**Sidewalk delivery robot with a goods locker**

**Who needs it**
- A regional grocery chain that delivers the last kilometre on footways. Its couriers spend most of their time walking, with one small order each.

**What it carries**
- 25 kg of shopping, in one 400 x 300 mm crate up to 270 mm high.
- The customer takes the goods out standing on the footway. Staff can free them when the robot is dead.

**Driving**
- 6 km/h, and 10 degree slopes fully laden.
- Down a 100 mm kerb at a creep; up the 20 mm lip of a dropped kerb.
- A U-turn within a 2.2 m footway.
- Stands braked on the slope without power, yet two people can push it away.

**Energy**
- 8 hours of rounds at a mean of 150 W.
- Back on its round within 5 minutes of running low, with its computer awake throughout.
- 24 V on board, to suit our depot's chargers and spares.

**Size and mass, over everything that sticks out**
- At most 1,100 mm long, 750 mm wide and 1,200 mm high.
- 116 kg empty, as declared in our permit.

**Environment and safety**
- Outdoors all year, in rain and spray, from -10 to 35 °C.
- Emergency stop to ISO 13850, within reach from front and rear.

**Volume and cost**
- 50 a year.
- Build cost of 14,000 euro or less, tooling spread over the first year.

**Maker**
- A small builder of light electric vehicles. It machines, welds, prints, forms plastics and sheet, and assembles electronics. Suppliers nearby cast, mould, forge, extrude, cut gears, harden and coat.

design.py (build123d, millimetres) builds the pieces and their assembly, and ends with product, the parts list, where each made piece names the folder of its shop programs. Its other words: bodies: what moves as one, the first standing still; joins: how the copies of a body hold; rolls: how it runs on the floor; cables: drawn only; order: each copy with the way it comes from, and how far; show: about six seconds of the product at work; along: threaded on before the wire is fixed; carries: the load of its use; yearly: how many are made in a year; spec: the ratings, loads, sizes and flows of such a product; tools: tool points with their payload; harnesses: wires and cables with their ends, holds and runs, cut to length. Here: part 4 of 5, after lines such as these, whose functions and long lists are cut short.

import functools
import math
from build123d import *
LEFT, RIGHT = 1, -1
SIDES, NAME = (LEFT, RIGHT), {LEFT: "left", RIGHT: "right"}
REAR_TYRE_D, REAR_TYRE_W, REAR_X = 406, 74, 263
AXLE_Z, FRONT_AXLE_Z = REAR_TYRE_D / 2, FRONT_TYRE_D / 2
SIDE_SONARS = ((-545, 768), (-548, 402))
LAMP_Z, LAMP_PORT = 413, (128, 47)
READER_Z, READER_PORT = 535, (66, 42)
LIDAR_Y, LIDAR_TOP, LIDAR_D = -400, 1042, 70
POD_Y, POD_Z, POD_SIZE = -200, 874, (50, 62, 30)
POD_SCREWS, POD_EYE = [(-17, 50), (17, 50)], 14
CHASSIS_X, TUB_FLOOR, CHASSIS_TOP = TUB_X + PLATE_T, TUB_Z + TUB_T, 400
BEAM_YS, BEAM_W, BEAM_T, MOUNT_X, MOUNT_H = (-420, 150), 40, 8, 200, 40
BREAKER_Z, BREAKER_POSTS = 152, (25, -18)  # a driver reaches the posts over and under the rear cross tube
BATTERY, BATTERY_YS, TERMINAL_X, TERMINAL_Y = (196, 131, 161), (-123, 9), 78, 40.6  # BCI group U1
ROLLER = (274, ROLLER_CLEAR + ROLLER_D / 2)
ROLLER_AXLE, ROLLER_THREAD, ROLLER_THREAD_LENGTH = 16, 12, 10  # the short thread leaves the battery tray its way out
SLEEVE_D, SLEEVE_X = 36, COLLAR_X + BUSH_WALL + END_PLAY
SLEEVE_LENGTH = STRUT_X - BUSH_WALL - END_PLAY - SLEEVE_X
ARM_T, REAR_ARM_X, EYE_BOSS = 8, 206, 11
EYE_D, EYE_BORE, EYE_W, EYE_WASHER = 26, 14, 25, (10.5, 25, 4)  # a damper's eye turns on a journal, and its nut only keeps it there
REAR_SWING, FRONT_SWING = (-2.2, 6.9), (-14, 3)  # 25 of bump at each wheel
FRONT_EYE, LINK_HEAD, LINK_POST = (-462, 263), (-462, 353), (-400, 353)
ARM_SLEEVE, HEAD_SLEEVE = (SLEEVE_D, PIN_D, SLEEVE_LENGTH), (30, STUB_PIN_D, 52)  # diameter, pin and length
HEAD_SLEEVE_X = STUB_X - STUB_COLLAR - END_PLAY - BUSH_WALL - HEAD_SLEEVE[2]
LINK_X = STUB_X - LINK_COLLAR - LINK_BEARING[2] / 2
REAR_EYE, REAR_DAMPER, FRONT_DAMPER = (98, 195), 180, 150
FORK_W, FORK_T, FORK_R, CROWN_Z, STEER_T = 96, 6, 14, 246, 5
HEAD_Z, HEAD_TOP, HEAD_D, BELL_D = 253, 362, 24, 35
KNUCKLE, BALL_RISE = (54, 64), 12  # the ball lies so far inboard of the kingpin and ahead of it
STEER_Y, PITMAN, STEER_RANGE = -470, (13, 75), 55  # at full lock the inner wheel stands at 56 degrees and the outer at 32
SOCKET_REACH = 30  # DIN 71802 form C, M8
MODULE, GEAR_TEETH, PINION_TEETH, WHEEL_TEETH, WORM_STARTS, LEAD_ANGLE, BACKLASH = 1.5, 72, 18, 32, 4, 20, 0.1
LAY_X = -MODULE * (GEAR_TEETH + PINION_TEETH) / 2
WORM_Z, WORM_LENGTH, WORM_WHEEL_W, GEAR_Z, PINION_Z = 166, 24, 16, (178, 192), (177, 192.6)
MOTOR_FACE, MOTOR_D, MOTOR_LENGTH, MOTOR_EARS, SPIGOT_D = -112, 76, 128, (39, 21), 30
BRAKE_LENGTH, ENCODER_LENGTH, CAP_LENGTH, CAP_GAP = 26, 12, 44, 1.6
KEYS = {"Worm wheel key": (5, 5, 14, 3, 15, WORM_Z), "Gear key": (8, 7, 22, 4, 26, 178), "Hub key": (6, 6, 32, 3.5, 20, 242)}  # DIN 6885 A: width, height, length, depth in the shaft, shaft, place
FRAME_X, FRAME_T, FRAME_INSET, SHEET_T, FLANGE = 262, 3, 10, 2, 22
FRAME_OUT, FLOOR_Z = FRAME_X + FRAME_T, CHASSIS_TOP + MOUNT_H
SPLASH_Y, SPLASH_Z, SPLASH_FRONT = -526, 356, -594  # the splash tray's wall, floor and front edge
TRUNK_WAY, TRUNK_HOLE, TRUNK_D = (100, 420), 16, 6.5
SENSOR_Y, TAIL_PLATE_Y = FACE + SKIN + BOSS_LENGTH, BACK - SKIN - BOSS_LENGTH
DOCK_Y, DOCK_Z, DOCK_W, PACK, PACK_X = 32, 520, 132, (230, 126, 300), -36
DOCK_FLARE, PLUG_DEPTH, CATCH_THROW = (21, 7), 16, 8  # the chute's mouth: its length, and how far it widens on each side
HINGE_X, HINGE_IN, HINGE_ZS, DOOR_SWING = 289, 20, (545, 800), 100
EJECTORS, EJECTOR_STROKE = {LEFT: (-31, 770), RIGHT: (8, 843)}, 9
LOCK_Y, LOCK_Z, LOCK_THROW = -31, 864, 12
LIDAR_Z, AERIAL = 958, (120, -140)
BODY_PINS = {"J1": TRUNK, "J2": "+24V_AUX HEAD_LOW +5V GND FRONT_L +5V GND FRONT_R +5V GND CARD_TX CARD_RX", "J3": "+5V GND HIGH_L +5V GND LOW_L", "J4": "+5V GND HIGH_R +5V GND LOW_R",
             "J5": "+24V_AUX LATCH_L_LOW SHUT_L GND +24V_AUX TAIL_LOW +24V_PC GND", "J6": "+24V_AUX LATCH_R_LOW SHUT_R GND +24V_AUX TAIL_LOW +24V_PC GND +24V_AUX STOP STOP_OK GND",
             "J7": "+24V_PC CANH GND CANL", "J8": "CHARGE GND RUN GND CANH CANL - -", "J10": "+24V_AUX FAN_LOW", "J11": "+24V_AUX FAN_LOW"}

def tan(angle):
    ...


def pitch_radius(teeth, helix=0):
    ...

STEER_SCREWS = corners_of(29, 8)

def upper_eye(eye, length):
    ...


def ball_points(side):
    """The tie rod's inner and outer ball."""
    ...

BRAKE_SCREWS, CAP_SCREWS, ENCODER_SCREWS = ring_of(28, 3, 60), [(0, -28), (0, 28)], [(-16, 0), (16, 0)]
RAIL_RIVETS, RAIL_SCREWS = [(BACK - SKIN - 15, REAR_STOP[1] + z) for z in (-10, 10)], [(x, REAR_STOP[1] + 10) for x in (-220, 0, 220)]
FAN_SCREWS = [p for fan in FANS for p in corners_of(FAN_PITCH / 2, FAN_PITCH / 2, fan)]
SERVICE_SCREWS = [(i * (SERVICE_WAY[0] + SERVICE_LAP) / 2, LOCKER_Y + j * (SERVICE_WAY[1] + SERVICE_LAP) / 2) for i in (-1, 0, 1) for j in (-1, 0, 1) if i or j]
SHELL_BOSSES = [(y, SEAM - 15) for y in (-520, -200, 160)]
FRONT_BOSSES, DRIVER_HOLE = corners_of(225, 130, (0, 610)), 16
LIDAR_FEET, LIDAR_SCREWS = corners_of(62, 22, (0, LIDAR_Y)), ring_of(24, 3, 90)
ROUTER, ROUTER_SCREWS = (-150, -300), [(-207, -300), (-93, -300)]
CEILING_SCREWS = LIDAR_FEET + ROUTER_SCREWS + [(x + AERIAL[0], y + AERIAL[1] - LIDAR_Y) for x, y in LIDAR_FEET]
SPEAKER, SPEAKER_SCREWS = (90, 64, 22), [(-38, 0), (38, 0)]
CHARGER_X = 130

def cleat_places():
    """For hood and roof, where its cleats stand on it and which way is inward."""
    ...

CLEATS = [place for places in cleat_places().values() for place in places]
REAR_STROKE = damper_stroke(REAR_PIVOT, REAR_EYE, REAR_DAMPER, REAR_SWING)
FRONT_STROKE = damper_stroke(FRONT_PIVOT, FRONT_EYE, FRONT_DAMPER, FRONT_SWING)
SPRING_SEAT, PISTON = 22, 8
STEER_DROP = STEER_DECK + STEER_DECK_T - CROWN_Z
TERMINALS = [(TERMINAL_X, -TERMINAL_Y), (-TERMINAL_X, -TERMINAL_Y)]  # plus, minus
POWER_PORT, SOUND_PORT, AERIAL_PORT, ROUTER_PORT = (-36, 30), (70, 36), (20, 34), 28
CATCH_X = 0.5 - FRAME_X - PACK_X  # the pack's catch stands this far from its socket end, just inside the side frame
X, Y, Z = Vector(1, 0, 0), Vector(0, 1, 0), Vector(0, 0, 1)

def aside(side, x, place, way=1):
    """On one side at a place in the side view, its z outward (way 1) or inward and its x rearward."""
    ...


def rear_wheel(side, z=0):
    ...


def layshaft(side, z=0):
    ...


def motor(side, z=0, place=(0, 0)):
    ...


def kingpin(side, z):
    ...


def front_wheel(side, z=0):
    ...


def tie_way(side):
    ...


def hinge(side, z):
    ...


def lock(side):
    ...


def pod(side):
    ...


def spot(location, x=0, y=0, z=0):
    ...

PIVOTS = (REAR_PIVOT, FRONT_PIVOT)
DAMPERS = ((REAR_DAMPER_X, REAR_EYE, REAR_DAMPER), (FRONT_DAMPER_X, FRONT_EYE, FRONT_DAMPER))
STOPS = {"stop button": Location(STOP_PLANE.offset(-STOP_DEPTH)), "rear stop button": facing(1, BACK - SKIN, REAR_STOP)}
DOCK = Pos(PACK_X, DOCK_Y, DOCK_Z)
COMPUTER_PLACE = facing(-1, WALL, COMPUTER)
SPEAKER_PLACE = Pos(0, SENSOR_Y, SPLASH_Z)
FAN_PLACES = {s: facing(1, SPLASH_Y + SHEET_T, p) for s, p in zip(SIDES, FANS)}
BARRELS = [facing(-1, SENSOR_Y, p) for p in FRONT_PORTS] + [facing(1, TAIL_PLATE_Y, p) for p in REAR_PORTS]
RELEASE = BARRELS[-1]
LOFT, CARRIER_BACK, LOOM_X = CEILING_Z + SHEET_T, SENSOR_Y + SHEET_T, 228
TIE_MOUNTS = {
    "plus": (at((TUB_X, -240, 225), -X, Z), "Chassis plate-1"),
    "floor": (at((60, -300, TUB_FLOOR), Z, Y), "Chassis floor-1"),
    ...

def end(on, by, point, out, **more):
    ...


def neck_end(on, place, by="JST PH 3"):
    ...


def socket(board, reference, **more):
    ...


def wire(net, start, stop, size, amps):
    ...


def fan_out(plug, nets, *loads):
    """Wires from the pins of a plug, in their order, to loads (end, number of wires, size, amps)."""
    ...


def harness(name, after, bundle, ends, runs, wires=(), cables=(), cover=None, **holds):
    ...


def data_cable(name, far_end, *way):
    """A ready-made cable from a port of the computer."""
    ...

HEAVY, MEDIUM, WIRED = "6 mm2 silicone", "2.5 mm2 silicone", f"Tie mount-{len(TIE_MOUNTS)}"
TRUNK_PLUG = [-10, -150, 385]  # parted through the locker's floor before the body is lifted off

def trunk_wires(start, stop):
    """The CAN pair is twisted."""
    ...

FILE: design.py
def body_harnesses():
    sonar, under = (3, "AWG24", 0.02), lambda by, port: end("Computer-1", by, spot(COMPUTER_PLACE, port[0], -55, port[1]), -Z, row=list(X))
    looms = [
        harness("Trunk", WIRED, TRUNK_D, {"base": {"by": "Deutsch 6", "at": TRUNK_PLUG, "out": list(X), "row": list(Y), "mates": "Base trunk.plug", "after": "@body", "fitted_in_place": True}, "body": socket("Body", "J1")},
                [["base", 200, [120, -160, 420], "belly 1", 117, "belly 2", 140, "belly 3", 83, "grommet", 175, [90, -548, 445], [40, -490, 465], "trunk", 120, [18, -520, 545], "body"]], trunk_wires("base", "body"), cover="sleeve",
                grommet={"by": "Trunk grommet-1", "at": [TRUNK_WAY[0], SPLASH_Y + SHEET_T, TRUNK_WAY[1]], "along": list(Y)}),
        harness("Front", WIRED, 6.5, {"plug": socket("Body", "J2"), "lamp": end("Head lamp-1", "JST PH 2", (0, SENSOR_Y, LAMP_Z), Y, row=list(X)), "left": neck_end("Front sonar-1", BARRELS[0]), "right": neck_end("Front sonar-2", BARRELS[1]),
                                      "reader": end("Card reader-1", "JST PH 4", (0, SENSOR_Y, READER_Z), Y, row=list(X))},
                [["plug", 125, "nose", 85, "lamp"], ["nose", 175, "left nose", 80, "left"], ["nose", 130, "right nose", 80, "right"], ["plug", 95, "reader"]],
                fan_out("plug", BODY_PINS["J2"], ("lamp", 2, "AWG24", 0.35), ("left", *sonar), ("right", *sonar), ("reader", 4, "AWG24", 0.1))),
        harness("Computer", WIRED, 4, {"plug": socket("Body", "J7"), "inlet": under("pluggable 3.81 4", POWER_PORT)}, [["plug", 65, "inlet"]], fan_out("plug", BODY_PINS["J7"], ("inlet", 4, "AWG20", 1.7)), cover="twisted"),
        harness("Speaker", WIRED, 3, {"plug": under("JST XH 2", SOUND_PORT), "box": end("Speaker-1", "lead", spot(SPEAKER_PLACE, SPEAKER[0] / 2, 16, SPEAKER[2] / 2), X)},
                [["plug", 115, "speaker 2", 150, "speaker 1", 125, [70, -550, 400], "box"]], fan_out("plug", "SOUND_A SOUND_B", ("box", 2, "AWG24", 0.8)), cover="twisted"),
        harness("Dock", "Charger screw-2", 5, {"dock": end("Dock socket-1", "lead", spot(DOCK, 32, 15, 30), X), "charger": end("Charger-1", "ferrule", (CHARGER_X - 64, DOCK_Y + 22, DOCK_Z + 20), -X)}, [["dock", 75, "charger"]],
                fan_out("dock", "+PACK GND", ("charger", 2, MEDIUM, 10.2))),
        data_cable("front camera", neck_end("Camera-1", BARRELS[2], "JST SH 4"), 145, [0, -512, 855], [0, -530, 810]),
        data_cable("rear camera", neck_end("Camera-2", BARRELS[5], "JST SH 4"), 220, [-15, -465, 885], "rear camera", 250, "eave", 340, [0, 100, 865]),
        data_cable("lidar", end("Lidar-1", "lead", (0, LIDAR_Y - LIDAR_D / 2, LIDAR_Z + 12), -Y), 190),
        data_cable("router", end("Router-1", "RJ45", (ROUTER[0] + ROUTER_PORT, ROUTER[1] - 45, LOFT + 15), -Y, row=list(X)), 190, [-90, -465, 888]),
        harness("Aerial", WIRED, 3, {"port": end("Computer-1", "SMA", spot(COMPUTER_PLACE, AERIAL_PORT[0], 55, AERIAL_PORT[1]), Z), "unit": end("GNSS aerial-1", "lead", (AERIAL[0], AERIAL[1] - 32, LIDAR_Z + 6), -Y)},
                [["port", 235, [24, -465, 885], "aerial", 225, "unit"]], cables=[{"kind": "coax", "d": 2.8, "from": "port", "to": "unit", "amps": 0.02}]),
    ]
    for s, sonars, roof, fan in ((LEFT, "J3", "J5", "J10"), (RIGHT, "J4", "J6", "J11")):
        n = NAME[s]
        ends = {"plug": socket("Body", roof), "latch": end(one(s, "Lock"), "JST PH 4", spot(lock(s), z=30), X * -s, row=list(Y)), "lamp": neck_end(one(s, "Tail lamp"), BARRELS[3 if s == LEFT else 4], "JST PH 2"),
                "door": end(one(s, "Ejector"), "lead", (s * (FRAME_OUT - 12), *EJECTORS[s]), X * -s)}
        runs = [["plug", 135, f"{n} riser", 160, f"{n} brow", 120, [s * LOOM_X, -465, 882], f"{n} fore", 305, f"{n} aft", 210, f"{n} tail", 170, "lamp"], [f"{n} aft", 105, "latch"], [f"{n} aft", 195 if s == LEFT else 155, [s * 215, -50, 865], "door"]]
        wires = [w for w in fan_out("plug", BODY_PINS[roof], ("latch", 4, "AWG24", 0.35), ("lamp", 2, "AWG24", 0.05), ("unit", 2, "AWG22", 0.3)) if w[2] != "latch.4"]
        wires += [wire(f"BOLT_{n[0].upper()}", "latch.4", "door.1", "AWG24", 0.01), wire("GND", "plug.4", "door.2", "AWG24", 0.01)]
        if s == LEFT:
            ends |= {"unit": end("Lidar-1", "lead", (LIDAR_D / 2, LIDAR_Y, LIDAR_Z + 12), X), "inlet": socket("Body", "J8"), "charger": end("Charger-1", "ferrule", (CHARGER_X + 64, DOCK_Y - 22, DOCK_Z + 20), X),
                     "remote": end("Charger-1", "ferrule", (CHARGER_X + 64, DOCK_Y + 14, DOCK_Z + 26), X), "dock": end("Dock socket-1", "lead", spot(DOCK, 20, -20, 50), Z)}
            runs += [["left fore", 260, [180, -360, 910], "unit"], ["inlet", 200, [80, -525, 660], "left riser"], ["left aft", 195, [220, -52, 860], "charge", 235, [225, -10, 600], "charger"], ["charge", 250, [228, 20, 620], "remote"],
                     ["charge", 205, "pack", 165, "dock"]]
            wires += fan_out("inlet", BODY_PINS["J8"], ("charger", 2, "AWG16", 7), ("remote", 1, "AWG24", 0.01), ("dock", 3, "AWG24", 0.01)) + [wire("PILOT", "remote.2", "dock.4", "AWG24", 0.01)]  # the CAN pair is twisted
        else:
            ends |= {"unit": end("Router-1", "Micro-Fit 2x1", (ROUTER[0] - ROUTER_PORT, ROUTER[1] - 45, LOFT + 15), -Y, row=list(X))}
            ends |= {name: end(f"Emergency stop switch-{k + 1}", "ferrule", spot(place, z=-42), -Plane(place).z_dir, row=list(X), pitch=4) for k, (name, place) in enumerate(zip(("stop", "rear"), STOPS.values()))}
            runs += [["right brow", 185, [-195, -455, 888], "unit"], ["right riser", 260, [-150, -500, 830], "stop"], ["right tail", 270, "rear"]]
            for channel, (first, link, last, size, amps) in enumerate((("+24V_AUX", "STOP_LINK", "STOP", "AWG22", 1.1), ("STOP_OK", "OK_LINK", "GND", "AWG24", 0.01))):  # each runs through both buttons
                a, b = 2 * channel + 1, 2 * channel + 2
                wires += [wire(first, f"plug.{8 + a}", f"stop.{a}", size, amps), wire(link, f"stop.{b}", f"rear.{a}", size, amps), wire(last, f"plug.{8 + b}", f"rear.{b}", size, amps)]
        looms += [
            harness(f"{n.title()} roof", WIRED, 8.5, ends, runs, wires, cover="braid"),
            harness(f"{n.title()} sonars", WIRED, 4.5, {"plug": socket("Body", sonars), **{name.lower(): neck_end(one(s, f"{name} sonar"), aside(s, FRAME_OUT, place)) for name, place in zip(("High", "Low"), SIDE_SONARS)}},
                    [["plug", 110, f"{n} wall", 195, f"{n} high", 115, "high"], [f"{n} wall", 170, f"{n} low", 115, "low"]], fan_out("plug", BODY_PINS[sonars], ("high", *sonar), ("low", *sonar))),
            harness(f"{n.title()} fan", WIRED, 3, {"plug": socket("Body", fan), "fan": end(one(s, "Fan"), "lead", spot(FAN_PLACES[s]), -Y)}, [["plug", 80, f"{n} fan", 165, [s * 50, -540, 450], "fan"]], fan_out("plug", BODY_PINS[fan], ("fan", 2, "AWG24", 0.1))),
            data_cable(f"{n} camera", end(one(s, "Side camera"), "JST SH 4", spot(pod(s), 0, 14, POD_EYE), Z, row=list(Y), exit=list(X * -s)), 220, [85 if s == LEFT else -38, -465, 885], f"{n} camera", 350 if s == LEFT else 395, [s * 150, POD_Y - 5, 900], [s * FRAME_X, POD_Y, POD_Z + 27]),
        ]
    return looms


def release_cables():
    """Bowden cables from the release lock over the pack and through the side frames' windows, down into the latches."""
    start = [spot(RELEASE, -3 * s, 0, -14) for s in SIDES]
    ways = [[(p, -Y), ((p[0], 135, 840), Z), ((s * 130, 20, 945), (X * s - Y).normalized()), ((s * (FRAME_X - 10), LOCK_Y, 952), X * s), (spot(lock(s), 15, 0, 58), -Z)] for s, p in zip(SIDES, start)]
    return [{"d": 4, "finish": "black plastic", "through": [["chassis", list(point), list(way)] for point, way in points]} for points in ways]


# ---------------------------------------------------------------- pieces

STEEL, ALU = "structural steel S355", "aluminium 5052-H32"
BLACK, WHITE, GREY, ZINC, DARK = "#17181a paint", "#e9e9e6 plastic", "#55565b plastic", "zinc steel", "black plastic"
PITCH = {3: 0.5, 4: 0.7, 5: 0.8, 6: 1, 8: 1.25, 10: 1.5, 12: 1.75, 14: 2, 16: 1, 22: 1.5}


def thread(male, d, start, end):
    return {"male": male, "d": d, "pitch": PITCH[d], "from": list(start), "to": list(end)}


def taps(d, places, z0, z1):
    return [thread(False, d, (*p, z0), (*p, z1)) for p in places]


def stud(d, z0, z1):
    return [thread(True, d, (0, 0, z0), (0, 0, z1))]


def made(names, material, finish, folder=None):
    return {name: {"folder": folder or name.lower().replace(" ", "_"), "material": material, "finish": finish} for name in names.split(", ")}


def standard(names, size):
    # machine screws without a lock nut get thread lock; the spring washers of the terminals are left out
    return {name: {"bought": size, "finish": ZINC} for name in names.split(", ")}


def unit(names, what, finish, grams, **more):
    return {name: {"bought": what, "finish": finish, "grams": grams, **more} for name in names.split(", ")}


def piece_list():
    drive_motor = "brushed DC motor 24 V 300 W 2700 rpm with suppression capacitors, 4-start worm on its shaft, locating bearing for 1 kN of thrust"
    steering = "DC gear motor 24 V 30 W, 15 N m, with absolute encoder and suppression capacitors"
    brake = "spring-applied brake 24 V 10 W 2 N m with release lever and sealing boot"
    rear, front = (f"coil-over damper {length} mm with bushed eyes, preload collar, bump stop and rebound buffer, spring {rate} N/mm" for length, rate in ((REAR_DAMPER, 12), (FRONT_DAMPER, 24)))
    lamp, stop, bolt, ball = "LED head lamp 24 V 8 W", "emergency stop switch 22 mm, latching, 2 NC contacts", "slam latch with gear motor 24 V 8 W, 30 N, return spring, bolt sensor and cable release", "angle ball joint DIN 71802 M8"
    plunger, neck = "long-stroke spring plunger M12x43, stroke 10, 4 to 18 N, with sealed end switch", stud(16, 0, -14)
    pack = "lithium exchange battery 24 V 54 Ah with protection board, precharge, fuse, thermistor, CAN and sprung catch"
    release, insert = "key cylinder M16 with return spring and drum for two release cables", "torque hinge insert 0.4 N m, pin 5x80 with knurled head and knurled brake sleeve"
    lists = [
        made("Chassis floor, Chassis plate, Hoop, Steering deck, Body beam, Strut, Battery strap", "mild steel S235", BLACK),
        made("Battery tray", ALU, BLACK),
        made("Cross tube, Pivot pin, Rear damper bar, Front damper bar, Arm sleeve, Head sleeve, Rear arm, Front arm, Eye boss, Head stub, Stub pin, Link pin, Link post, Upper link, Fork, Steering arm, Roller arm", STEEL, BLACK),
        made("Fork stem", "alloy steel 42CrMo4", BLACK),
        made("Head tube", STEEL, "#3a3a3c paint"),
        made("Nose plate, Skid", "mild steel S235", ZINC),
        made("Pitman arm, Pitman hub, Wheel hub, Tie rod, Hub spacer, Stem spacer, Axle spacer", STEEL, ZINC),
        made("Left gear case, Right gear case, Left gear cover, Right gear cover", "aluminium 6061-T6", "black anodised aluminium"),
        made("Front hub", "aluminium 6061-T6", "aluminium"),
        made("Output shaft, Output gear, Pinion shaft", "alloy steel 42CrMo4", "steel"),
        made("Worm wheel spacer", STEEL, "steel"),
        made("Rear rim half", ALU, "#aaa59b paint"), made("Front rim half", ALU, "#77736c paint"),
        made("Controller plate, Controller shroud, Front bulkhead, Rear bulkhead, Ceiling, Front carrier, Tail carrier, Stop rail, Pack dock, Roof bow, Roof stand, Splash tray, Service cover", ALU, "aluminium"),
        made("Pack guide", ALU, "aluminium", "roof_bow"),
        made("Body floor, Left side frame, Right side frame", ALU, "black anodised aluminium"),
        made("Floor liner, Ceiling liner, Wall liner, Front liner, Side liner, Service pad, Door core, Hatch core", "foam", "#8d9094 plastic"),
        made("Front tray pad, Rear tray pad, Side tray pad, Door seal, Hatch seal, Arch seal, Service gasket", "foam", "black rubber"),
        made("Lower shell, Left side, Right side, Locker door, Hatch, Door lining, Hatch lining, Wheel disc, Cargo tub", "ASA", WHITE),
        made("Hood, Roof, Lap strip, Front panel, Rear panel", "ASA", GREY),
        made("Disc pin, Camera pod, Shell boss, Side boss, Side stud, Cleat, Tail cleat, Hinge base, Hinge leaf, Keeper", "PA12", WHITE),
        made("Front boss", "PA12", WHITE, "skin_boss"),
        made("Lamp bezel, Reader pocket", "PA12", GREY),
        made("Brake cap, Controller cover, Port ring, Louvre baffle", "PA12", DARK),
        made("Drive board, Body board", "FR4", "green plastic"),
        standard("Breaker screw, Drive board screw, Body board screw, Encoder screw", "ISO7380 M3x6"),
        standard("Nose plate screw, Computer screw, Ceiling screw, Lidar screw, Aerial screw, Dock socket screw, Charger screw, Carrier screw, Speaker screw, Lock screw", "ISO7380 M4x8"),
        standard("Brake cap screw", "ISO7380 M4x25"),
        standard("Service screw", "ISO7380 M4x10"),
        standard("Side screw", "ISO7380 M4x12"),
        standard("Contactor screw, Strap screw", "ISO7380 M5x8"),
        standard("Controller screw, Shroud screw", "ISO7380 M5x10"),
        standard("Terminal screw", "ISO7380 M6x8"),
        standard("Skid screw, Tray screw, Steering motor screw", "ISO7380 M6x12"),
        standard("Rim screw, Front rim screw", "ISO7380 M6x16"),
        standard("Body mount screw", "ISO7380 M8x12"),
        standard("Brake screw, Fan screw", "ISO4762 M4x35"),
        standard("Gear cover screw, Motor screw", "ISO4762 M5x16"),
        standard("Gear case screw", "ISO4762 M6x30"),
        standard("Wheel bolt", "ISO4017 M8x16"),
        unit("Axle bolt", "hexagon bolt with plain shank, DIN 931 M12x120", ZINC, 121, material="steel", threads=stud(12, -90, -120)),
        standard("Controller cover screw, Shell screw, Front panel screw, Rear panel screw, Tail cleat screw, Pod screw, Hinge screw", "TAPPING 4.2x16"),
        standard("Cleat screw", "TAPPING 4.2x22"),
        unit("Cleat spacer", "flanged spacer 4.3x7x6.5, flange 12x1.5", DARK, 0.4, material="acetal"),
        unit("Rail screw", "security button head screw M5x8, pin Torx, nylon patch", ZINC, 2, material="steel", threads=stud(5, 0, -8)),
        standard("Rim nut", "ISO7040 M6"),
        standard("Pitman nut, Ball stud nut", "ISO7040 M8"),
        standard("Pivot nut, Eye nut, Link nut", "ISO7040 M10"),
        standard("Stem nut, Axle nut", "ISO7040 M12"),
        standard("Hub nut", "ISO7040 M14"),
        standard("Tie rod nut", "ISO4035 M8"),
        standard("Ejector nut", "ISO4035 M12"),
        standard("Carrier nut, Side nut, Pod nut", "ISO4035 M16x1"),
        standard("Pitman washer, Wheel washer", "ISO7089 M8"),
        standard("Link washer", "ISO7089 M10"),
        unit("Eye washer", "thick washer DIN 7349 10.5x25x4", ZINC, 13, material="steel"),
        unit("Hub washer", "thick washer DIN 7349 15x36x6", ZINC, 40, material="steel"),
        standard("Nose plate nut, Computer nut, Ceiling nut, Charger nut, Tail nut, Service nut, Fan nut", "CLINCH M4"),
        standard("Contactor nut, Strap nut, Controller nut, Shroud nut, Rail nut", "CLINCH M5"),
        standard("Skid nut, Tray nut", "CLINCH M6"),
        standard("Drive board standoff, Body board standoff", "STANDOFF M3x8"),
        standard("Floor rivet", "RIVET 4x6"),
        standard("Side rivet, Foot rivet", "RIVET 4x5"),
        standard("Case dowel", "ISO2338 5x16"),
        unit("Hinge pin", insert, "stainless steel", 19, material="stainless steel"), unit("Hinge brake", insert, "stainless steel", 5, material="stainless steel"),
        *(standard(f"{use} bearing outer ring, {use} bearing inner ring", f"BEARING {size}") for use, size in (("Inboard", 6004), ("Output", 6005), ("Layshaft", 6001), ("Hub", 6201))),
        unit("Head bearing outer ring, Head bearing inner ring", "double-row angular contact ball bearing 3903-2RS, 17x30x10", ZINC, 13, material="steel"),
        unit("Worm bearing", "drawn-cup needle bearing HK1010, 10x14x10", ZINC, 4, material="steel"),
        unit("Link bearing outer ring, Link bearing inner ring", "spherical plain bearing GE12C, 12x22x10, PTFE-lined, stainless", "stainless steel", 8, material="stainless steel"),
        unit("Worm wheel", "throated worm wheel, CuSn12Ni, module 1.5, 32 teeth, 8:1, sold matched to the motor's worm", "bronze", 270, material="phosphor bronze"),
        *(unit(name, "parallel key DIN 6885 A {}x{}x{}".format(*size), "steel", round(0.007 * math.prod(size[:3])), material="steel") for name, size in KEYS.items()),
        unit("Roller screw", "shoulder screw 16x25 with short thread M12x10, class 10.9, zinc flake, thread lock", ZINC, 83, material="steel", threads=stud(ROLLER_THREAD, -EYE_W, -EYE_W - ROLLER_THREAD_LENGTH)),
        unit("Rear tyre", "wheelchair tyre 3.00-10 (ETRTO 76-254), 406 across and 412 at most, block tread, foam filled", "#bdb6ab rubber", 3000, material="rubber"),
        unit("Front tyre", "wheelchair tyre 2.50-4, ribbed, foam filled", "#bdb6ab rubber", 900, material="rubber"),
        unit("Anti-tip roller", "wheelchair anti-tip roller 75x24, plain bore 16", DARK, 85, material="acetal"),
        unit("Arm bush", "flanged plain bush 25x28x16.5, PTFE-lined bronze", "bronze", 21, material="bronze"),
        unit("Head bush", "flanged plain bush 20x23x16.5, PTFE-lined bronze", "bronze", 17, material="bronze"),
        unit("Shaft seal", "radial shaft seal 25x40x7 NBR", "black rubber", 8, material="rubber NBR"),
        unit("Body mount", "anti-vibration mount 40x40 M8, EPDM", "black rubber", 105, threads=stud(8, 0, -10) + taps(8, [(0, 0)], MOUNT_H, MOUNT_H - 11)),
        unit("Rear damper", rear, BLACK, 220), unit("Rear damper rod", rear, ZINC, 130), unit("Rear spring", rear, "#6e1f26 paint", 140),
        unit("Front damper", front, BLACK, 190), unit("Front damper rod", front, ZINC, 120), unit("Front spring", front, BLACK, 130),
        unit("Rear bump stop", rear, "black rubber", 7, material="polyurethane foam"), unit("Rear rebound buffer", rear, "black rubber", 1, material="rubber NBR"),
        unit("Bump stop", front, "black rubber", 7, material="polyurethane foam"), unit("Front rebound buffer", front, "black rubber", 1, material="rubber NBR"),
        unit("Ball stud", ball, ZINC, 17, threads=stud(8, -BALL_RISE - 3, -BALL_RISE - 16.5)),
        unit("Ball socket", ball, ZINC, 30, threads=[thread(False, 8, (SOCKET_REACH, 0, 0), (SOCKET_REACH - 16, 0, 0))]),
        unit("Drive motor stator", drive_motor, BLACK, 2000, threads=taps(4, BRAKE_SCREWS, MOTOR_LENGTH, MOTOR_LENGTH - 10)),
        unit("Drive motor worm rotor", drive_motor, "steel", 1100),
        unit("Brake boot", brake, "black rubber", 4, material="rubber EPDM"),
        unit("Brake", brake, ZINC, 550, threads=taps(4, CAP_SCREWS, BRAKE_LENGTH, BRAKE_LENGTH - 9) + taps(3, ENCODER_SCREWS, BRAKE_LENGTH, BRAKE_LENGTH - 6)),
        unit("Encoder", "quadrature encoder 5 V, 200 counts", DARK, 20),
        unit("Steering motor", steering, BLACK, 1200, threads=taps(6, STEER_SCREWS, 0, 11)),
        unit("Steering shaft", steering, "steel", 190, threads=stud(8, 1 - STEER_DROP, -STEER_DROP - 13)),
        unit("Battery", "sealed lead battery 12 V 35 Ah, group U1", DARK, 10700, threads=taps(6, TERMINALS, BATTERY[2] + 4, BATTERY[2] - 8)),
        unit("Battery fuse", "MIDI fuse 60 A 32 V in a sealed holder with leads", DARK, 40),
        unit("Battery boot", "insulating boot for a 16 mm post", "black rubber", 3, material="rubber EPDM"), unit("Terminal boot", "insulating boot for a 12 mm post", "black rubber", 3, material="rubber EPDM"),
        unit("Trunk grommet", "EPDM sealing grommet for a 16 hole in 2 sheet, cable 5 to 9", "black rubber", 2, material="rubber EPDM"),
        unit("Liner plug", "ribbed sealing plug 16x24", "grey rubber", 2, material="TPE"),
        unit("Fan", "filter fan 60x60x25, 24 V 2.4 W, 40 m3/h, IP68, with guard and washable mat", DARK, 95),
        unit("Exchange pack", pack, "#2f3236 plastic", 10000), unit("Pack catch", pack, "stainless steel", 40),
        unit("Dock socket", "blind-mate dock connector 60 V 30 A, floating contacts, with pilot and CAN pins", DARK, 130, threads=taps(4, [(16, -28), (16, 28)], 0, 9)),
        unit("Charger", "DC-DC charger 24 V to 27.6 V 7 A, stepping up and down, sealed, fused, with remote switch input", "aluminium", 650),
        unit("Main breaker", "sealed circuit breaker and main switch 30 A 65 V DC, long delay, with auxiliary contact", "#3c3d42 plastic", 110, threads=taps(3, [(0, -26), (0, 26)], 0, -6) + taps(6, [(0, y) for y in BREAKER_POSTS], -51, -39)),
        unit("Contactor", "DC contactor 80 A, coil 24 V 5 W", DARK, 230, threads=taps(6, [(-14, 0), (14, 0)], 70, 58)),
        unit("Thermal pad", "soft thermal gap pad 50x18x6", "grey rubber", 12, material="silicone"),
        unit("Computer", "fanless computer 24 V 40 W with CAN, GNSS and inertial unit, for -25 to 70 C", "black anodised aluminium", 1300),
        unit("Router", "4G, 5G and WLAN router 24 V 7 W with aerials, for -40 to 75 C", DARK, 350),
        unit("GNSS aerial", "active GNSS aerial with coax lead and SMA plug", DARK, 90, threads=taps(4, LIDAR_SCREWS, 0, 9)),
        unit("Lidar", "360 degree lidar 24 V 7 W, Ethernet, for -25 to 60 C", "#1c2026 plastic", 380, threads=taps(4, LIDAR_SCREWS, 0, 9)),
        unit("Front sonar, High sonar", "ultrasonic sensor 5 V, 30 x 31, M16", DARK, 30, threads=neck),
        unit("Low sonar", "ultrasonic sensor 5 V, 30 x 27, M16", DARK, 26, threads=neck),
        unit("Camera", "wide-angle USB camera 5 V, M16", DARK, 45, threads=neck),
        unit("Side camera", "fisheye USB camera 5 V", "#6a6a6a plastic", 30, threads=neck),
        unit("Tail lamp", "red LED marker lamp 24 V 1 W, M16", "#c0281e plastic", 25, threads=neck),
        unit("Head lamp", lamp, "chrome", 170, threads=taps(4, [(-40, 0), (40, 0)], 0, 9)), unit("Head lamp lens", lamp, "clear", 10),
        unit("Card reader", "NFC reader 5 V, serial", DARK, 45, threads=taps(4, [(-22, 0), (22, 0)], 0, 9)),
        unit("Speaker", "boxed loudspeaker 4 ohm 3 W, IP67", DARK, 110, threads=taps(4, [(-38, 0), (38, 0)], 0, 9)),
        unit("Emergency stop switch", stop, DARK, 35, threads=stud(22, 0, -14)), unit("Emergency stop button", stop, "#d8342c plastic", 12),
        unit("Stop ring nut", "ring nut M22x1.5", DARK, 3, threads=taps(22, [(0, 0)], 0, 6)),
        unit("Lock", bolt, ZINC, 130, threads=[thread(False, 4, (0, 0, z), (8, 0, z)) for z in (8, 50)]), unit("Lock bolt", bolt, "stainless steel", 25),
        unit("Ejector", plunger, "stainless steel", 24, threads=stud(12, -12, 31)), unit("Ejector pin", plunger, "stainless steel", 4),
        unit("Release lock", release, DARK, 70, threads=neck), unit("Key plug", release, "stainless steel", 30),
        unit("Roof seal", "self-adhesive EPDM sponge L-section 11.5x8", "black rubber", 12, material="EPDM foam"),
        unit("Hood seal", "self-adhesive EPDM sponge L-section 10x8", "black rubber", 10, material="EPDM foam"),
        unit("Rim seal", "self-adhesive EPDM sponge strip 8x8", "black rubber", 16, material="EPDM foam"),
        unit("Lidar grommet", "EPDM grommet for a 73 hole in 3 sheet", "black rubber", 7, material="rubber EPDM"),
        unit("Edge clip", "edge clip with steel claws for a cable tie, 3 mm sheet", DARK, 2, material="PA6"),
        unit("Tie mount", "self-adhesive cable tie mount 20x20", DARK, 1, material="PA6"),
    ]
    return {name: piece for pieces in lists for name, piece in pieces.items()}


# ---------------------------------------------------------------- bodies, joints and joins

DOORS = {LEFT: ("locker door", "Locker door-1"), RIGHT: ("hatch", "Hatch-1")}
INSIDES = {LEFT: ("Door core-1", "Door lining-1"), RIGHT: ("Hatch core-1", "Hatch lining-1")}
REAR, FRONT = 0, 1
BUMPERS = {"Rear": "Rear bump stop", "Front": "Bump stop"}


def copies(name, count):
    return [f"{name}-{k + 1}" for k in range(count)]


def of(side, name, count=1):
    """The copies of a piece that lie on one side; those of the left come first."""
    return copies(name, 2 * count)[:count] if side == LEFT else copies(name, 2 * count)[count:]


def one(side, name, end=None):
    """A side's copy of a piece; end chooses where a side has two."""
    return of(side, name)[0] if end is None else of(side, name, 2)[end]


def own(side, name):
    return f"{NAME[side].title()} {name}-1"


def kit(side, text):
    """A side's copies from a parts list such as "Brake, 3 Brake screw"."""
    items = [item.split(" ", 1) if item[0].isdigit() else (1, item) for item in text.split(", ")]
    return [copy for count, name in items for copy in of(side, name, int(count))]


def arm_parts(side, end):
    return [one(side, "Arm sleeve", end)] + of(side, "Arm bush", 4)[2 * end:2 * end + 2]


def eye_parts(side, end, upper=False):
    """Washer and nut of a damper's eye."""
    return [of(side, name, 4)[2 * end + upper] for name in ("Eye washer", "Eye nut")]


def link_parts(side, end):
    """What holds an end of the upper link: the post's is the rear one, the head's the front one."""
    return [one(side, f"Link {name}", end) for name in ("pin", "bearing inner ring", "washer", "nut")]


def cleats_on(panel):
    return [of(s, "Cleat", len(CLEATS))[CLEATS.index(place)] for s in SIDES for place in cleat_places()[panel]]


def body_list():
    bodies = {"chassis": ["Chassis floor-1"], "pack": ["Exchange pack-1"], "pack catch": ["Pack catch-1"], "release key": ["Key plug-1"], **{name: [f"Emergency stop button-{k + 1}"] for k, name in enumerate(STOPS)},
              "pitman": ["Steering shaft-1", "Pitman arm-1", "Pitman hub-1", "Pitman washer-1", "Pitman nut-1"] + [one(s, name, 0) for s in SIDES for name in ("Ball stud", "Ball stud nut")]}
    for s, n in NAME.items():
        door, skin = DOORS[s]
        bodies |= {
            f"{n} rear arm": arm_parts(s, REAR) + eye_parts(s, REAR) + [own(s, "gear case"), own(s, "gear cover")]
            + kit(s, "Rear arm, Eye boss, 2 Case dowel, 3 Gear cover screw, 4 Gear case screw, Inboard bearing outer ring, Output bearing outer ring, 2 Layshaft bearing outer ring, Worm bearing, Shaft seal, "
                     "Drive motor stator, 4 Motor screw, Brake, Brake boot, 3 Brake screw, Encoder, 2 Encoder screw, Brake cap, 2 Brake cap screw"),
            f"{n} rear wheel": kit(s, "Output shaft, Output gear, Gear key, Hub key, Inboard bearing inner ring, Output bearing inner ring, Wheel hub, Hub washer, Hub nut, 2 Rear rim half, Rear tyre, 6 Rim screw, 6 Rim nut, 4 Wheel washer, 4 Wheel bolt, Wheel disc, 3 Disc pin"),
            f"{n} layshaft": kit(s, "Pinion shaft, Worm wheel, Worm wheel key, Worm wheel spacer, 2 Layshaft bearing inner ring"),
            f"{n} rotor": kit(s, "Drive motor worm rotor"),
            f"{n} front arm": arm_parts(s, FRONT) + kit(s, "Front arm, Head sleeve, 2 Head bush"),
            f"{n} head": kit(s, "Head stub, Head tube, Stub pin, 2 Head bearing outer ring") + eye_parts(s, FRONT) + link_parts(s, FRONT),
            f"{n} upper link": kit(s, "Upper link, 2 Link bearing outer ring"),
            f"{n} fork": kit(s, "Fork, Fork stem, Steering arm, Stem spacer, Stem nut, 2 Head bearing inner ring, 2 Hub bearing inner ring, Hub spacer, 2 Axle spacer, Axle bolt, Axle nut") + [one(s, "Ball stud", 1), one(s, "Ball stud nut", 1)],
            f"{n} front wheel": kit(s, "Front hub, 2 Hub bearing outer ring, 2 Front rim half, Front tyre, 4 Front rim screw"),
            f"{n} tie rod": kit(s, "Tie rod, 2 Tie rod nut, 2 Ball socket"),
            f"{n} anti-tip roller": kit(s, "Anti-tip roller"),
            door: [skin, *INSIDES[s]] + kit(s, "2 Hinge leaf, 2 Hinge brake, Keeper"),
            f"{door} bolt": kit(s, "Lock bolt"),
            f"{door} ejector": kit(s, "Ejector pin"),
        }
        for end, bumper in BUMPERS.items():
            bodies |= {f"{n} {end.lower()} damper": kit(s, f"{end} damper, {end} spring"), f"{n} {end.lower()} damper rod": kit(s, f"{end} damper rod, {bumper}, {end} rebound buffer")}
    return bodies


def joint(moves, kind, on, point, axis, span=None, **more):
    return {"name": moves, "type": kind, "on": on, "moves": moves, "at": list(point), "axis": list(axis), **({"range": span} if span else {}), **more}

def mechanism():
    joints = [joint("pitman", "hinge", "chassis", (0, STEER_Y, CROWN_Z), Z, (-STEER_RANGE, STEER_RANGE), name="steering"),
              joint("release key", "hinge", "chassis", spot(RELEASE, z=20), Y, (0, 90)),
              *(joint(name, "slide", "chassis", place.position, -Plane(place).z_dir, (0, 4), holds_by=[f"Emergency stop switch-{k + 1}", f"Emergency stop button-{k + 1}"]) for k, (name, place) in enumerate(STOPS.items()))]
    stops, loops, couples, followers, springs, bends = [], [], [], [], [], []
    drives = [{"joint": "steering", "by": ["Steering motor-1", "Steering shaft-1"], "rated": 15, "peak": 30, "speed": 90}]
    for s, n in NAME.items():
        door, skin = DOORS[s]
        inner, outer = ball_points(s)
        for end, pivot, swing, stroke, (x, eye, length) in zip(("Rear", "Front"), PIVOTS, (REAR_SWING, FRONT_SWING), (REAR_STROKE, FRONT_STROKE), DAMPERS):
            arm, damper, rod_ = (f"{n} {end.lower()} {part}" for part in ("arm", "damper", "damper rod"))
            up = lambda rise: [s * x, *upper_eye(eye, rise)]
            joints.append(joint(arm, "hinge", "chassis", (s * (SLEEVE_X + SLEEVE_LENGTH / 2), *pivot), X, swing))
            if end == "Front":  # the link's ball bearings tilt only to take up misalignment
                joints += [joint(f"{n} head", "hinge", arm, (s * (HEAD_SLEEVE_X + HEAD_SLEEVE[2] / 2), *eye), X), joint(f"{n} upper link", "hinge", f"{n} head", (s * LINK_X, *LINK_HEAD), X)]
                loops.append({"between": [f"{n} upper link", "chassis"], "at": [s * LINK_X, *LINK_POST], "axis": list(X)})
            joints += [joint(damper, "hinge", arm if end == "Rear" else f"{n} head", up(0), X), joint(rod_, "slide", damper, up(SPRING_SEAT - stroke[0]), Z, stroke)]  # the damper only rocks on its eye
            loops.append({"between": [rod_, "chassis"], "at": up(length), "axis": list(X)})
            springs.append({"copy": one(s, f"{end} spring"), "from": [damper, up(SPRING_SEAT)], "to": [rod_, up(length - SPRING_SEAT)]})
            bump, droop = sorted(swing, key=abs, reverse=True)
            stops += [{"joint": arm, "at": bump, "between": kit(s, f"{end} damper, {end} damper rod")}, {"joint": arm, "at": droop, "between": kit(s, f"{end} damper, {end} rebound buffer")}]
            bends.append(kit(s, f"{BUMPERS[end]}, {end} damper"))
        joints += [
            joint(f"{n} rear wheel", "hinge", f"{n} rear arm", (s * REAR_X, 0, AXLE_Z), X),
            joint(f"{n} layshaft", "hinge", f"{n} rear arm", (s * WORM_Z, LAY_X, AXLE_Z), X),
            joint(f"{n} rotor", "hinge", f"{n} rear arm", motor(s).position, Y),
            joint(f"{n} fork", "hinge", f"{n} head", kingpin(s, (HEAD_Z + HEAD_TOP) / 2).position, Z),  # its tie rod keeps it within 57 degrees
            joint(f"{n} front wheel", "hinge", f"{n} fork", front_wheel(s).position, X),
            joint(f"{n} anti-tip roller", "hinge", "chassis", (s * (CHASSIS_X + ARM_T + EYE_W / 2), *ROLLER), X),
            joint(f"{n} tie rod", "ball", "pitman", inner, tie_way(s), {"tilt": [-18, 18], "lean": [-70, 70], "turn": [-8, 8]}),  # lean is the socket's swing about its stud
            joint(f"{door} bolt", "slide", "chassis", spot(lock(s), 15), Z, (0, LOCK_THROW)),
            joint(f"{door} ejector", "slide", "chassis", (s * (FRAME_OUT + 20), *EJECTORS[s]), X * s, (-1, EJECTOR_STROKE)),
            joint(door, "hinge", "chassis", hinge(s, HINGE_ZS[0]).position, -Z, (0, DOOR_SWING), after={f"{door} bolt": LOCK_THROW}, holds_by=[one(s, "Hinge brake", 0), one(s, "Hinge pin", 0)]),
        ]
        stops.append({"joint": door, "at": DOOR_SWING, "between": [one(s, "Hinge leaf", 0), one(s, "Hinge base", 0)]})
        followers.append({"joint": f"{door} ejector", "between": [one(s, "Ejector pin"), skin], "toward": 1})
        loops.append({"between": [f"{n} tie rod", f"{n} fork"], "type": "ball", "at": list(outer), "axis": list(Z)})
        couples += [{"follows": f"{n} layshaft", "drive": f"{n} rear wheel", "ratio": -GEAR_TEETH / PINION_TEETH, "between": kit(s, "Pinion shaft, Output gear")},
                    {"follows": f"{n} rotor", "drive": f"{n} layshaft", "ratio": WHEEL_TEETH / WORM_STARTS, "between": kit(s, "Drive motor worm rotor, Worm wheel")}]
        drives += [{"joint": f"{n} rear wheel", "by": kit(s, "Drive motor stator, Drive motor worm rotor"), "rated": 28, "peak": 80, "speed": 470, "brake": True},
                   {"joint": f"{door} bolt", "by": kit(s, "Lock, Lock bolt"), "rated": 30, "peak": 60, "speed": 40}]
    joints += [joint("pack", "slide", "chassis", DOCK.position, -X, (0, 280), comes_out=True, after={"hatch bolt": LOCK_THROW, "hatch": DOOR_SWING, "pack catch": CATCH_THROW}),
               joint("pack catch", "slide", "pack", spot(DOCK, CATCH_X + 5, 0, PACK[2]), -Z, (0, CATCH_THROW))]
    return {"joints": joints, "stops": stops, "loops": loops, "couples": couples, "followers": followers, "springs": springs, "drives": drives, "bends": bends}


def join_list():
    joins = []

    def join(how, base, others):
        joins.extend([other, base, how] for other in others)

    for s in SIDES:
        skin, (core, lining) = DOORS[s][1], INSIDES[s]
        # MAG fillet welds, made in jigs before coating
        join("weld", one(s, "Chassis plate"), ["Chassis floor-1", "Hoop-1", "Steering deck-1", "Rear damper bar-1", "Front damper bar-1", *copies("Cross tube", 2), *copies("Body beam", 2), one(s, "Roller arm")])
        for end, arm in enumerate(kit(s, "Rear arm, Front arm")):
            sleeve, *bushes = arm_parts(s, end)
            join("weld", f"Cross tube-{end + 1}", [one(s, "Pivot pin", end)])
            join("weld", arm, [sleeve, one(s, "Head sleeve" if end == FRONT else "Eye boss")])
            join("press", sleeve, bushes)
        join("press", one(s, "Head sleeve"), kit(s, "2 Head bush"))
        join("weld", one(s, "Head stub"), kit(s, "Head tube, Stub pin") + [one(s, "Link pin", FRONT)])
        join("weld", one(s, "Link post"), ["Hoop-1", "Body beam-1", one(s, "Link pin", REAR)])
        join("press", one(s, "Upper link"), kit(s, "2 Link bearing outer ring"))
        join("weld", one(s, "Fork"), kit(s, "Fork stem, Steering arm"))
        join("press", own(s, "gear case"), kit(s, "Inboard bearing outer ring, Worm bearing, 2 Case dowel") + [one(s, "Layshaft bearing outer ring", 0)])
        join("press", own(s, "gear cover"), kit(s, "Output bearing outer ring, Shaft seal") + [one(s, "Layshaft bearing outer ring", 1)])
        join("press", one(s, "Output shaft"), kit(s, "Output gear, Inboard bearing inner ring, Output bearing inner ring"))
        join("press", one(s, "Pinion shaft"), kit(s, "Worm wheel, 2 Layshaft bearing inner ring"))
        join("press", one(s, "Head tube"), kit(s, "2 Head bearing outer ring"))
        join("press", one(s, "Front hub"), kit(s, "2 Hub bearing outer ring"))
        for insert, seat in zip(kit(s, "2 Hinge pin, 2 Hinge brake"), kit(s, "2 Hinge base, 2 Hinge leaf")):
            join("press", seat, [insert])
        join("clamp", one(s, "Chassis plate"), of(s, "Edge clip", 2))
        for wheel in ("Rear", "Front"):
            join("clamp", one(s, f"{wheel} tyre"), of(s, f"{wheel} rim half", 2))
        join("snap", one(s, "Rear rim half", 0), kit(s, "3 Disc pin"))
        # methacrylate adhesive on the skins
        join("glue", one(s, "Wheel disc"), kit(s, "3 Disc pin"))
        join("glue", "Lower shell-1", of(s, "Shell boss", len(SHELL_BOSSES)) + kit(s, "Arch seal"))
        join("glue", own(s, "side"), kit(s, "Side boss, 6 Side stud, Rim seal"))
        for sheet in (skin, lining):
            join("glue", sheet, [core, *kit(s, "2 Hinge leaf, Keeper")])
    join("weld", "Pitman arm-1", ["Pitman hub-1"])
    for k, posts in enumerate(("Battery-1", "Battery-2", "Main breaker-1", "Contactor-1")):
        join("press", posts, (copies("Battery boot", 4) + copies("Terminal boot", 4))[2 * k:2 * k + 2])
    for sheet, nuts in CLINCHED.items():
        join("press", sheet, [nut for names, way in nuts for nut in names])  # self-clinching: the sheet flows into their undercut
    for panel in cleat_places():
        join("glue", f"{panel}-1", cleats_on(panel) + ["Lap strip-1"])
    join("glue", "Front panel-1", copies("Front boss", 4) + copies("Port ring", 3) + ["Lamp bezel-1", "Reader pocket-1"])
    join("glue", "Rear panel-1", copies("Port ring", len(BARRELS))[3:] + copies("Louvre baffle", 2))
    # the lamp comes sealed, its lens bonded on
    join("glue", "Head lamp-1", ["Head lamp lens-1"])
    # transfer tape under foam, tie mounts and the fuse holder
    join("glue", "Battery strap-1", ["Battery fuse-1"])
    join("glue", "Battery tray-1", ["Front tray pad-1", "Rear tray pad-1", *copies("Side tray pad", 2)])
    join("glue", "Controller plate-1", copies("Thermal pad", 2))  # by their own tack
    for base, foam in (("Roof", "Roof seal-1"), ("Hood", "Hood seal-1"), ("Service cover", "Service pad-1"), ("Service cover", "Service gasket-1"), ("Ceiling", "Ceiling liner-1"), ("Front bulkhead", "Front liner-1"), ("Rear bulkhead", "Wall liner-1"),
                       ("Left side frame", "Door seal-1"), ("Right side frame", "Hatch seal-1")):
        join("glue", f"{base}-1", [foam])
    for k, (place, on) in enumerate(TIE_MOUNTS.values()):
        join("glue", on, [f"Tie mount-{k + 1}"])
    # food-grade sealant in the seams of the liners, and between them and the frame
    for wall in ("Front liner-1", "Wall liner-1"):
        join("glue", wall, ["Side liner-1", "Ceiling liner-1"])
    join("press", "Front bulkhead-1", copies("Liner plug", len(FRONT_BOSSES)))
    join("rests", "Body floor-1", ["Floor liner-1"])
    join("rests", "Floor liner-1", ["Cargo tub-1"])
    return joins


# ---------------------------------------------------------------- order of assembly

CLINCHED = {"Chassis floor-1": [(copies("Nose plate nut", 4), Y), (copies("Skid nut", 2), Z), (copies("Contactor nut", 2), -Z)],
            "Battery tray-1": [(copies("Tray nut", 2), Z)],
            "Battery strap-1": [(copies("Strap nut", 2), Y), (copies("Strap nut", 4)[2:], -Y)],
            "Controller plate-1": [(copies("Drive board standoff", 6), -Z), *((of(s, "Controller nut", 2), X * -s) for s in SIDES)],
            "Controller shroud-1": [(of(s, "Shroud nut", 2), X * -s) for s in SIDES],
            "Front bulkhead-1": [(copies("Body board standoff", 6) + copies("Computer nut", 4), Y)],
            "Ceiling-1": [(copies("Ceiling nut", len(CEILING_SCREWS)), -Z)],
            "Tail carrier-1": [(copies("Tail nut", 2), -Y)],
            "Stop rail-1": [(copies("Rail nut", len(RAIL_SCREWS)), -Y)],
            "Body floor-1": [(copies("Service nut", len(SERVICE_SCREWS)), -Z)],
            "Splash tray-1": [(copies("Fan nut", len(FAN_SCREWS)), -Y)],
            "Pack dock-1": [(copies("Charger nut", 2), -Z)]}


def put(way, travel, *lots):
    """One step for each copy or list of copies, all from the same way."""
    return [{"put": [lot] if isinstance(lot, str) else lot, "from": list(way), "travel": travel} for lot in lots]


def lead(lot, *moves):
    """A step whose way in has several straight moves, given from its place outward."""
    return [{"put": [lot] if isinstance(lot, str) else lot, "path": [list(move) for move in moves]}]


def both(steps):
    return [step for s in SIDES for step in steps(s)]


def clinch(sheet):
    return [step for nuts, way in CLINCHED[sheet] for step in put(way, 12, nuts)]


def group(name, first, *steps):
    return [{"group": name, "steps": [{"put": [first]}, *(step for some in steps for step in some)]}]


def bearing(side, use, end=None):
    return [one(side, f"{use} bearing {ring} ring", end) for ring in ("outer", "inner")]


def tie_steps(*carriers):
    return [step for k, (place, on) in enumerate(TIE_MOUNTS.values()) if on in carriers for step in put(Plane(place).z_dir, 8, f"Tie mount-{k + 1}")]


def bush_steps(s, inner, outer):
    return put(X * -s, 25, inner) + put(X * s, 25, outer)


def damper_steps(s, end):
    name = ("Rear", "Front")[end]
    return put(X * -s, 50, kit(s, f"{name} damper, {name} damper rod, {name} spring, {BUMPERS[name]}, {name} rebound buffer"), *eye_parts(s, end))


def rear_drive_steps(s):
    out, n, (sleeve, *bushes) = X * s, NAME[s], arm_parts(s, REAR)
    key_way, lay_key_way = Plane(rear_wheel(s)).x_dir, Plane(layshaft(s)).x_dir
    worm_lead = 2 * math.pi * pitch_radius(WORM_STARTS, 90 - LEAD_ANGLE) * tan(LEAD_ANGLE)
    return [
        *group(f"{n} output", one(s, "Output shaft"), put(key_way, 15, one(s, "Gear key")), put(out, 135, one(s, "Output gear")), put(out, 105, bearing(s, "Output")), put(-out, 20, bearing(s, "Inboard"))),
        *group(f"{n} layshaft", one(s, "Pinion shaft"), put(lay_key_way, 15, one(s, "Worm wheel key")), put(-out, 35, *kit(s, "Worm wheel, Worm wheel spacer"), bearing(s, "Layshaft", 0)), put(out, 20, bearing(s, "Layshaft", 1))),
        # The output gear lies between the layshaft's worm wheel and outer bearing, so both shafts go in together, in mesh; case and cover are warmed to 90 C and slip over the outer rings.
        *group(f"{n} gear set", f"@{n} output", put(-Y, 40, f"@{n} layshaft")),
        *group(f"{n} gearbox", own(s, "gear case"), put(-Y, 85, one(s, "Worm bearing")), put(out, 20, of(s, "Case dowel", 2)), put(out, 70, f"@{n} gear set"), put(out, 105, own(s, "gear cover"), one(s, "Shaft seal")), put(out, 25, of(s, "Gear cover screw", 3)),
               [{"put": kit(s, "Drive motor stator, Drive motor worm rotor"), "from": list(-Y), "travel": 80, "lead": round(worm_lead, 2), "at": spot(motor(s))}],
               put(-Y, 45, of(s, "Motor screw", 4), kit(s, "Brake, Brake boot"), of(s, "Brake screw", 3), one(s, "Encoder"), of(s, "Encoder screw", 2), one(s, "Brake cap"), of(s, "Brake cap screw", 2))),
        *group(f"{n} rear corner", one(s, "Rear arm"), put(-out, 100, sleeve, one(s, "Eye boss")), bush_steps(s, *bushes), damper_steps(s, REAR),
               put(-out, 160, f"@{n} gearbox"), put(out, 40, of(s, "Gear case screw", 4)), put(key_way, 15, one(s, "Hub key")), put(out, 75, *kit(s, "Wheel hub, Hub washer, Hub nut"))),
        *put(out, 120, f"@{n} rear corner"), *put(out, 45, *eye_parts(s, REAR, True)),
    ]


def front_corner_steps(s):
    out, n, (sleeve, *bushes) = X * s, NAME[s], arm_parts(s, FRONT)
    return [
        *group(f"{n} front wheel", one(s, "Front hub"), put(-out, 20, bearing(s, "Hub", 0)), put(out, 70, one(s, "Hub spacer"), bearing(s, "Hub", 1), one(s, "Front rim half", 0), one(s, "Front tyre"), one(s, "Front rim half", 1), of(s, "Front rim screw", 4))),
        *group(f"{n} fork", one(s, "Fork"), put(-Z, 160, one(s, "Fork stem")), put(Z, 150, one(s, "Steering arm")), put(-Y, 150, f"@{n} front wheel"), put(-Z, 20, of(s, "Axle spacer", 2)), put(-out, 120, one(s, "Axle bolt")), put(out, 25, one(s, "Axle nut"))),
        *group(f"{n} front arm", one(s, "Front arm"), put(Y, 30, sleeve), put(-Y, 30, one(s, "Head sleeve")), bush_steps(s, *bushes), bush_steps(s, *of(s, "Head bush", 2))),
        *group(f"{n} upper link", one(s, "Upper link"), put(out, 15, bearing(s, "Link", REAR), bearing(s, "Link", FRONT))),
        *group(f"{n} front corner", one(s, "Head stub"), put(-out, 25, one(s, "Stub pin"), one(s, "Link pin", FRONT)), put(-Y, 30, one(s, "Head tube")), put(-Z, 15, bearing(s, "Head", 0)), put(Z, 15, bearing(s, "Head", 1)),
               put(-out, 110, f"@{n} front arm", f"@{n} upper link", *link_parts(s, FRONT)[2:]), damper_steps(s, FRONT)),
        *put(out, 150, f"@{n} front corner"), *put(out, 45, *eye_parts(s, FRONT, True), *link_parts(s, REAR)[2:]), *put(out, 30, one(s, "Strut"), of(s, "Pivot nut", 2)),
        *group(f"{n} tie rod", one(s, "Tie rod"), *(put(tie_way(s) * w, 25, one(s, "Tie rod nut", k), [one(s, "Ball socket", k), one(s, "Ball stud", k)]) for k, w in enumerate((-1, 1)))),
    ]


def rear_wheel_steps(s):
    out, n = X * s, NAME[s]
    return [*group(f"{n} rear wheel", one(s, "Rear rim half", 0), put(out, 70, one(s, "Rear tyre"), one(s, "Rear rim half", 1)), put(-out, 40, of(s, "Rim screw", 6)), put(out, 40, of(s, "Rim nut", 6))),
            *group(f"{n} disc", one(s, "Wheel disc"), put(-out, 20, of(s, "Disc pin", 3))), *put(out, 70, f"@{n} rear wheel", of(s, "Wheel washer", 4), of(s, "Wheel bolt", 4), f"@{n} disc")]


def base_steps():
    # weldments are coated before anything is pressed in, and each terminal screw goes in with its ring terminal
    return [
        {"put": ["Chassis floor-1"]}, *both(lambda s: put(X * s, 20, *kit(s, "Chassis plate, Roller arm"))), *put(-Y, 320, "Hoop-1", "Steering deck-1"),
        *put(X, 360, *copies("Cross tube", 2), "Rear damper bar-1", "Front damper bar-1"), *put(Z, 20, copies("Link post", 2)), *both(lambda s: put(X * s, 40, of(s, "Pivot pin", 2), one(s, "Link pin", REAR))), *put(Z, 45, copies("Body beam", 2)),
        *clinch("Chassis floor-1"), *put(-Z, 20, "Skid-1", copies("Skid screw", 2)), *tie_steps("Chassis floor-1", *copies("Chassis plate", 2)),
        *group("breaker", "Nose plate-1", put(Y, 30, "Main breaker-1"), put(-Y, 15, copies("Breaker screw", 2)), put(Y, 15, ["Terminal screw-5", "Terminal screw-6"])), *put(-Y, 100, "@breaker", copies("Nose plate screw", 4)),
        *put(Z, 300, "Contactor-1", copies("Contactor screw", 2), ["Terminal screw-7", "Terminal screw-8"]),
        *lead(copies("Terminal boot", 2), Y * 30, Z * 300), *put(Z, 250, copies("Terminal boot", 4)[2:]),
        *group("controller", "Controller plate-1", clinch("Controller plate-1"), put(Z, 40, copies("Thermal pad", 2), "Drive board-1", copies("Drive board screw", 6), "Controller cover-1"), put(-Z, 20, copies("Controller cover screw", 4)), tie_steps("Controller cover-1")),
        *put(Z, 150, "@controller"), *both(lambda s: put(X * s, 20, of(s, "Controller screw", 2)) + lead(of(s, "Edge clip", 2), Z * 14, X * s * 30)),
        *group("strap", "Battery strap-1", clinch("Battery strap-1"), tie_steps("Battery strap-1")),
        *group("batteries", "Battery tray-1", clinch("Battery tray-1"), put(Z, 250, ["Front tray pad-1", "Rear tray pad-1", *copies("Side tray pad", 2)], *copies("Battery", 2), "@strap", "Battery fuse-1", copies("Terminal screw", 4)), put(-Y, 20, copies("Strap screw", 2)), put(Y, 20, copies("Strap screw", 4)[2:])),
        *put(Y, 380, "@batteries"), *put(-Z, 20, copies("Tray screw", 2)), *put(Z, 140, copies("Battery boot", 4)),
        *both(rear_drive_steps), *both(front_corner_steps),
        *group("linkage", "Pitman arm-1", put(Z, 30, "Pitman hub-1", "@left tie rod", "@right tie rod"), put(-Z, 20, [one(s, "Ball stud nut", 0) for s in SIDES])),
        {"group": "steering", "steps": [{"put": ["Steering motor-1", "Steering shaft-1"]}, *put(-Z, 45, "@linkage", "Pitman washer-1", "Pitman nut-1")]},
        *put(-Y, 130, "@steering"), *put(-Z, 45, copies("Steering motor screw", 4)),
        *both(lambda s: put(-Z, 160, f"@{NAME[s]} fork") + put(Z, 40, *kit(s, "Stem spacer, Stem nut"))), *put(-Z, 14, [one(s, "Ball stud nut", 1) for s in SIDES]),
        *group("shroud", "Controller shroud-1", clinch("Controller shroud-1")), *put(Z, 130, "@shroud"),
        *both(lambda s: put(X * s, 45, of(s, "Shroud screw", 2), *kit(s, "Anti-tip roller, Roller screw"))), *both(rear_wheel_steps), *put(Z, 20, copies("Body mount", 4)),
    ]


def hinge_base_steps(s):
    return put(X * s, 20, of(s, "Hinge base", 2)) + put(X * -s, 25, of(s, "Hinge screw", 8))


def side_frame_steps(s):
    """What a side frame carries is screwed to it on the bench; the left hinges follow when it stands on the bulkhead."""
    name, out = NAME[s], X * s
    return [{"group": f"{name} ejector", "steps": [{"put": kit(s, "Ejector, Ejector pin")}, *put(-out, 25, one(s, "Ejector nut", 0))]},
            *group(f"{name} frame", own(s, "side frame"), put(out, 30, f"@{name} ejector", kit(s, "Lock, Lock bolt"), one(s, "High sonar")), put(-out, 25, [one(s, "Ejector nut", 1), one(s, "Side nut", 0), *kit(s, "2 Lock screw, Tail cleat")]),
                   put(out, 25, one(s, "Tail cleat screw")), hinge_base_steps(s) if s == RIGHT else []),
            *put(out, 40, f"@{name} frame")]


def side_fitting_steps(s):
    inward, (front, middle, rear) = X * -s, of(s, "Shell screw", 3)
    return [*put(-inward, 60, one(s, "Low sonar")), *lead([front, one(s, "Side nut", 1)], inward * 80, Z * 100, Y * -150), *lead(middle, inward * 40, Z * 150, X * 600), *lead(rear, inward * 25, Y * 120)]


def stop_steps(k):
    out = Plane(list(STOPS.values())[k - 1]).z_dir
    return put(out, 70, [f"Emergency stop switch-{k}", f"Emergency stop button-{k}"]) + put(-out, 50, f"Stop ring nut-{k}")
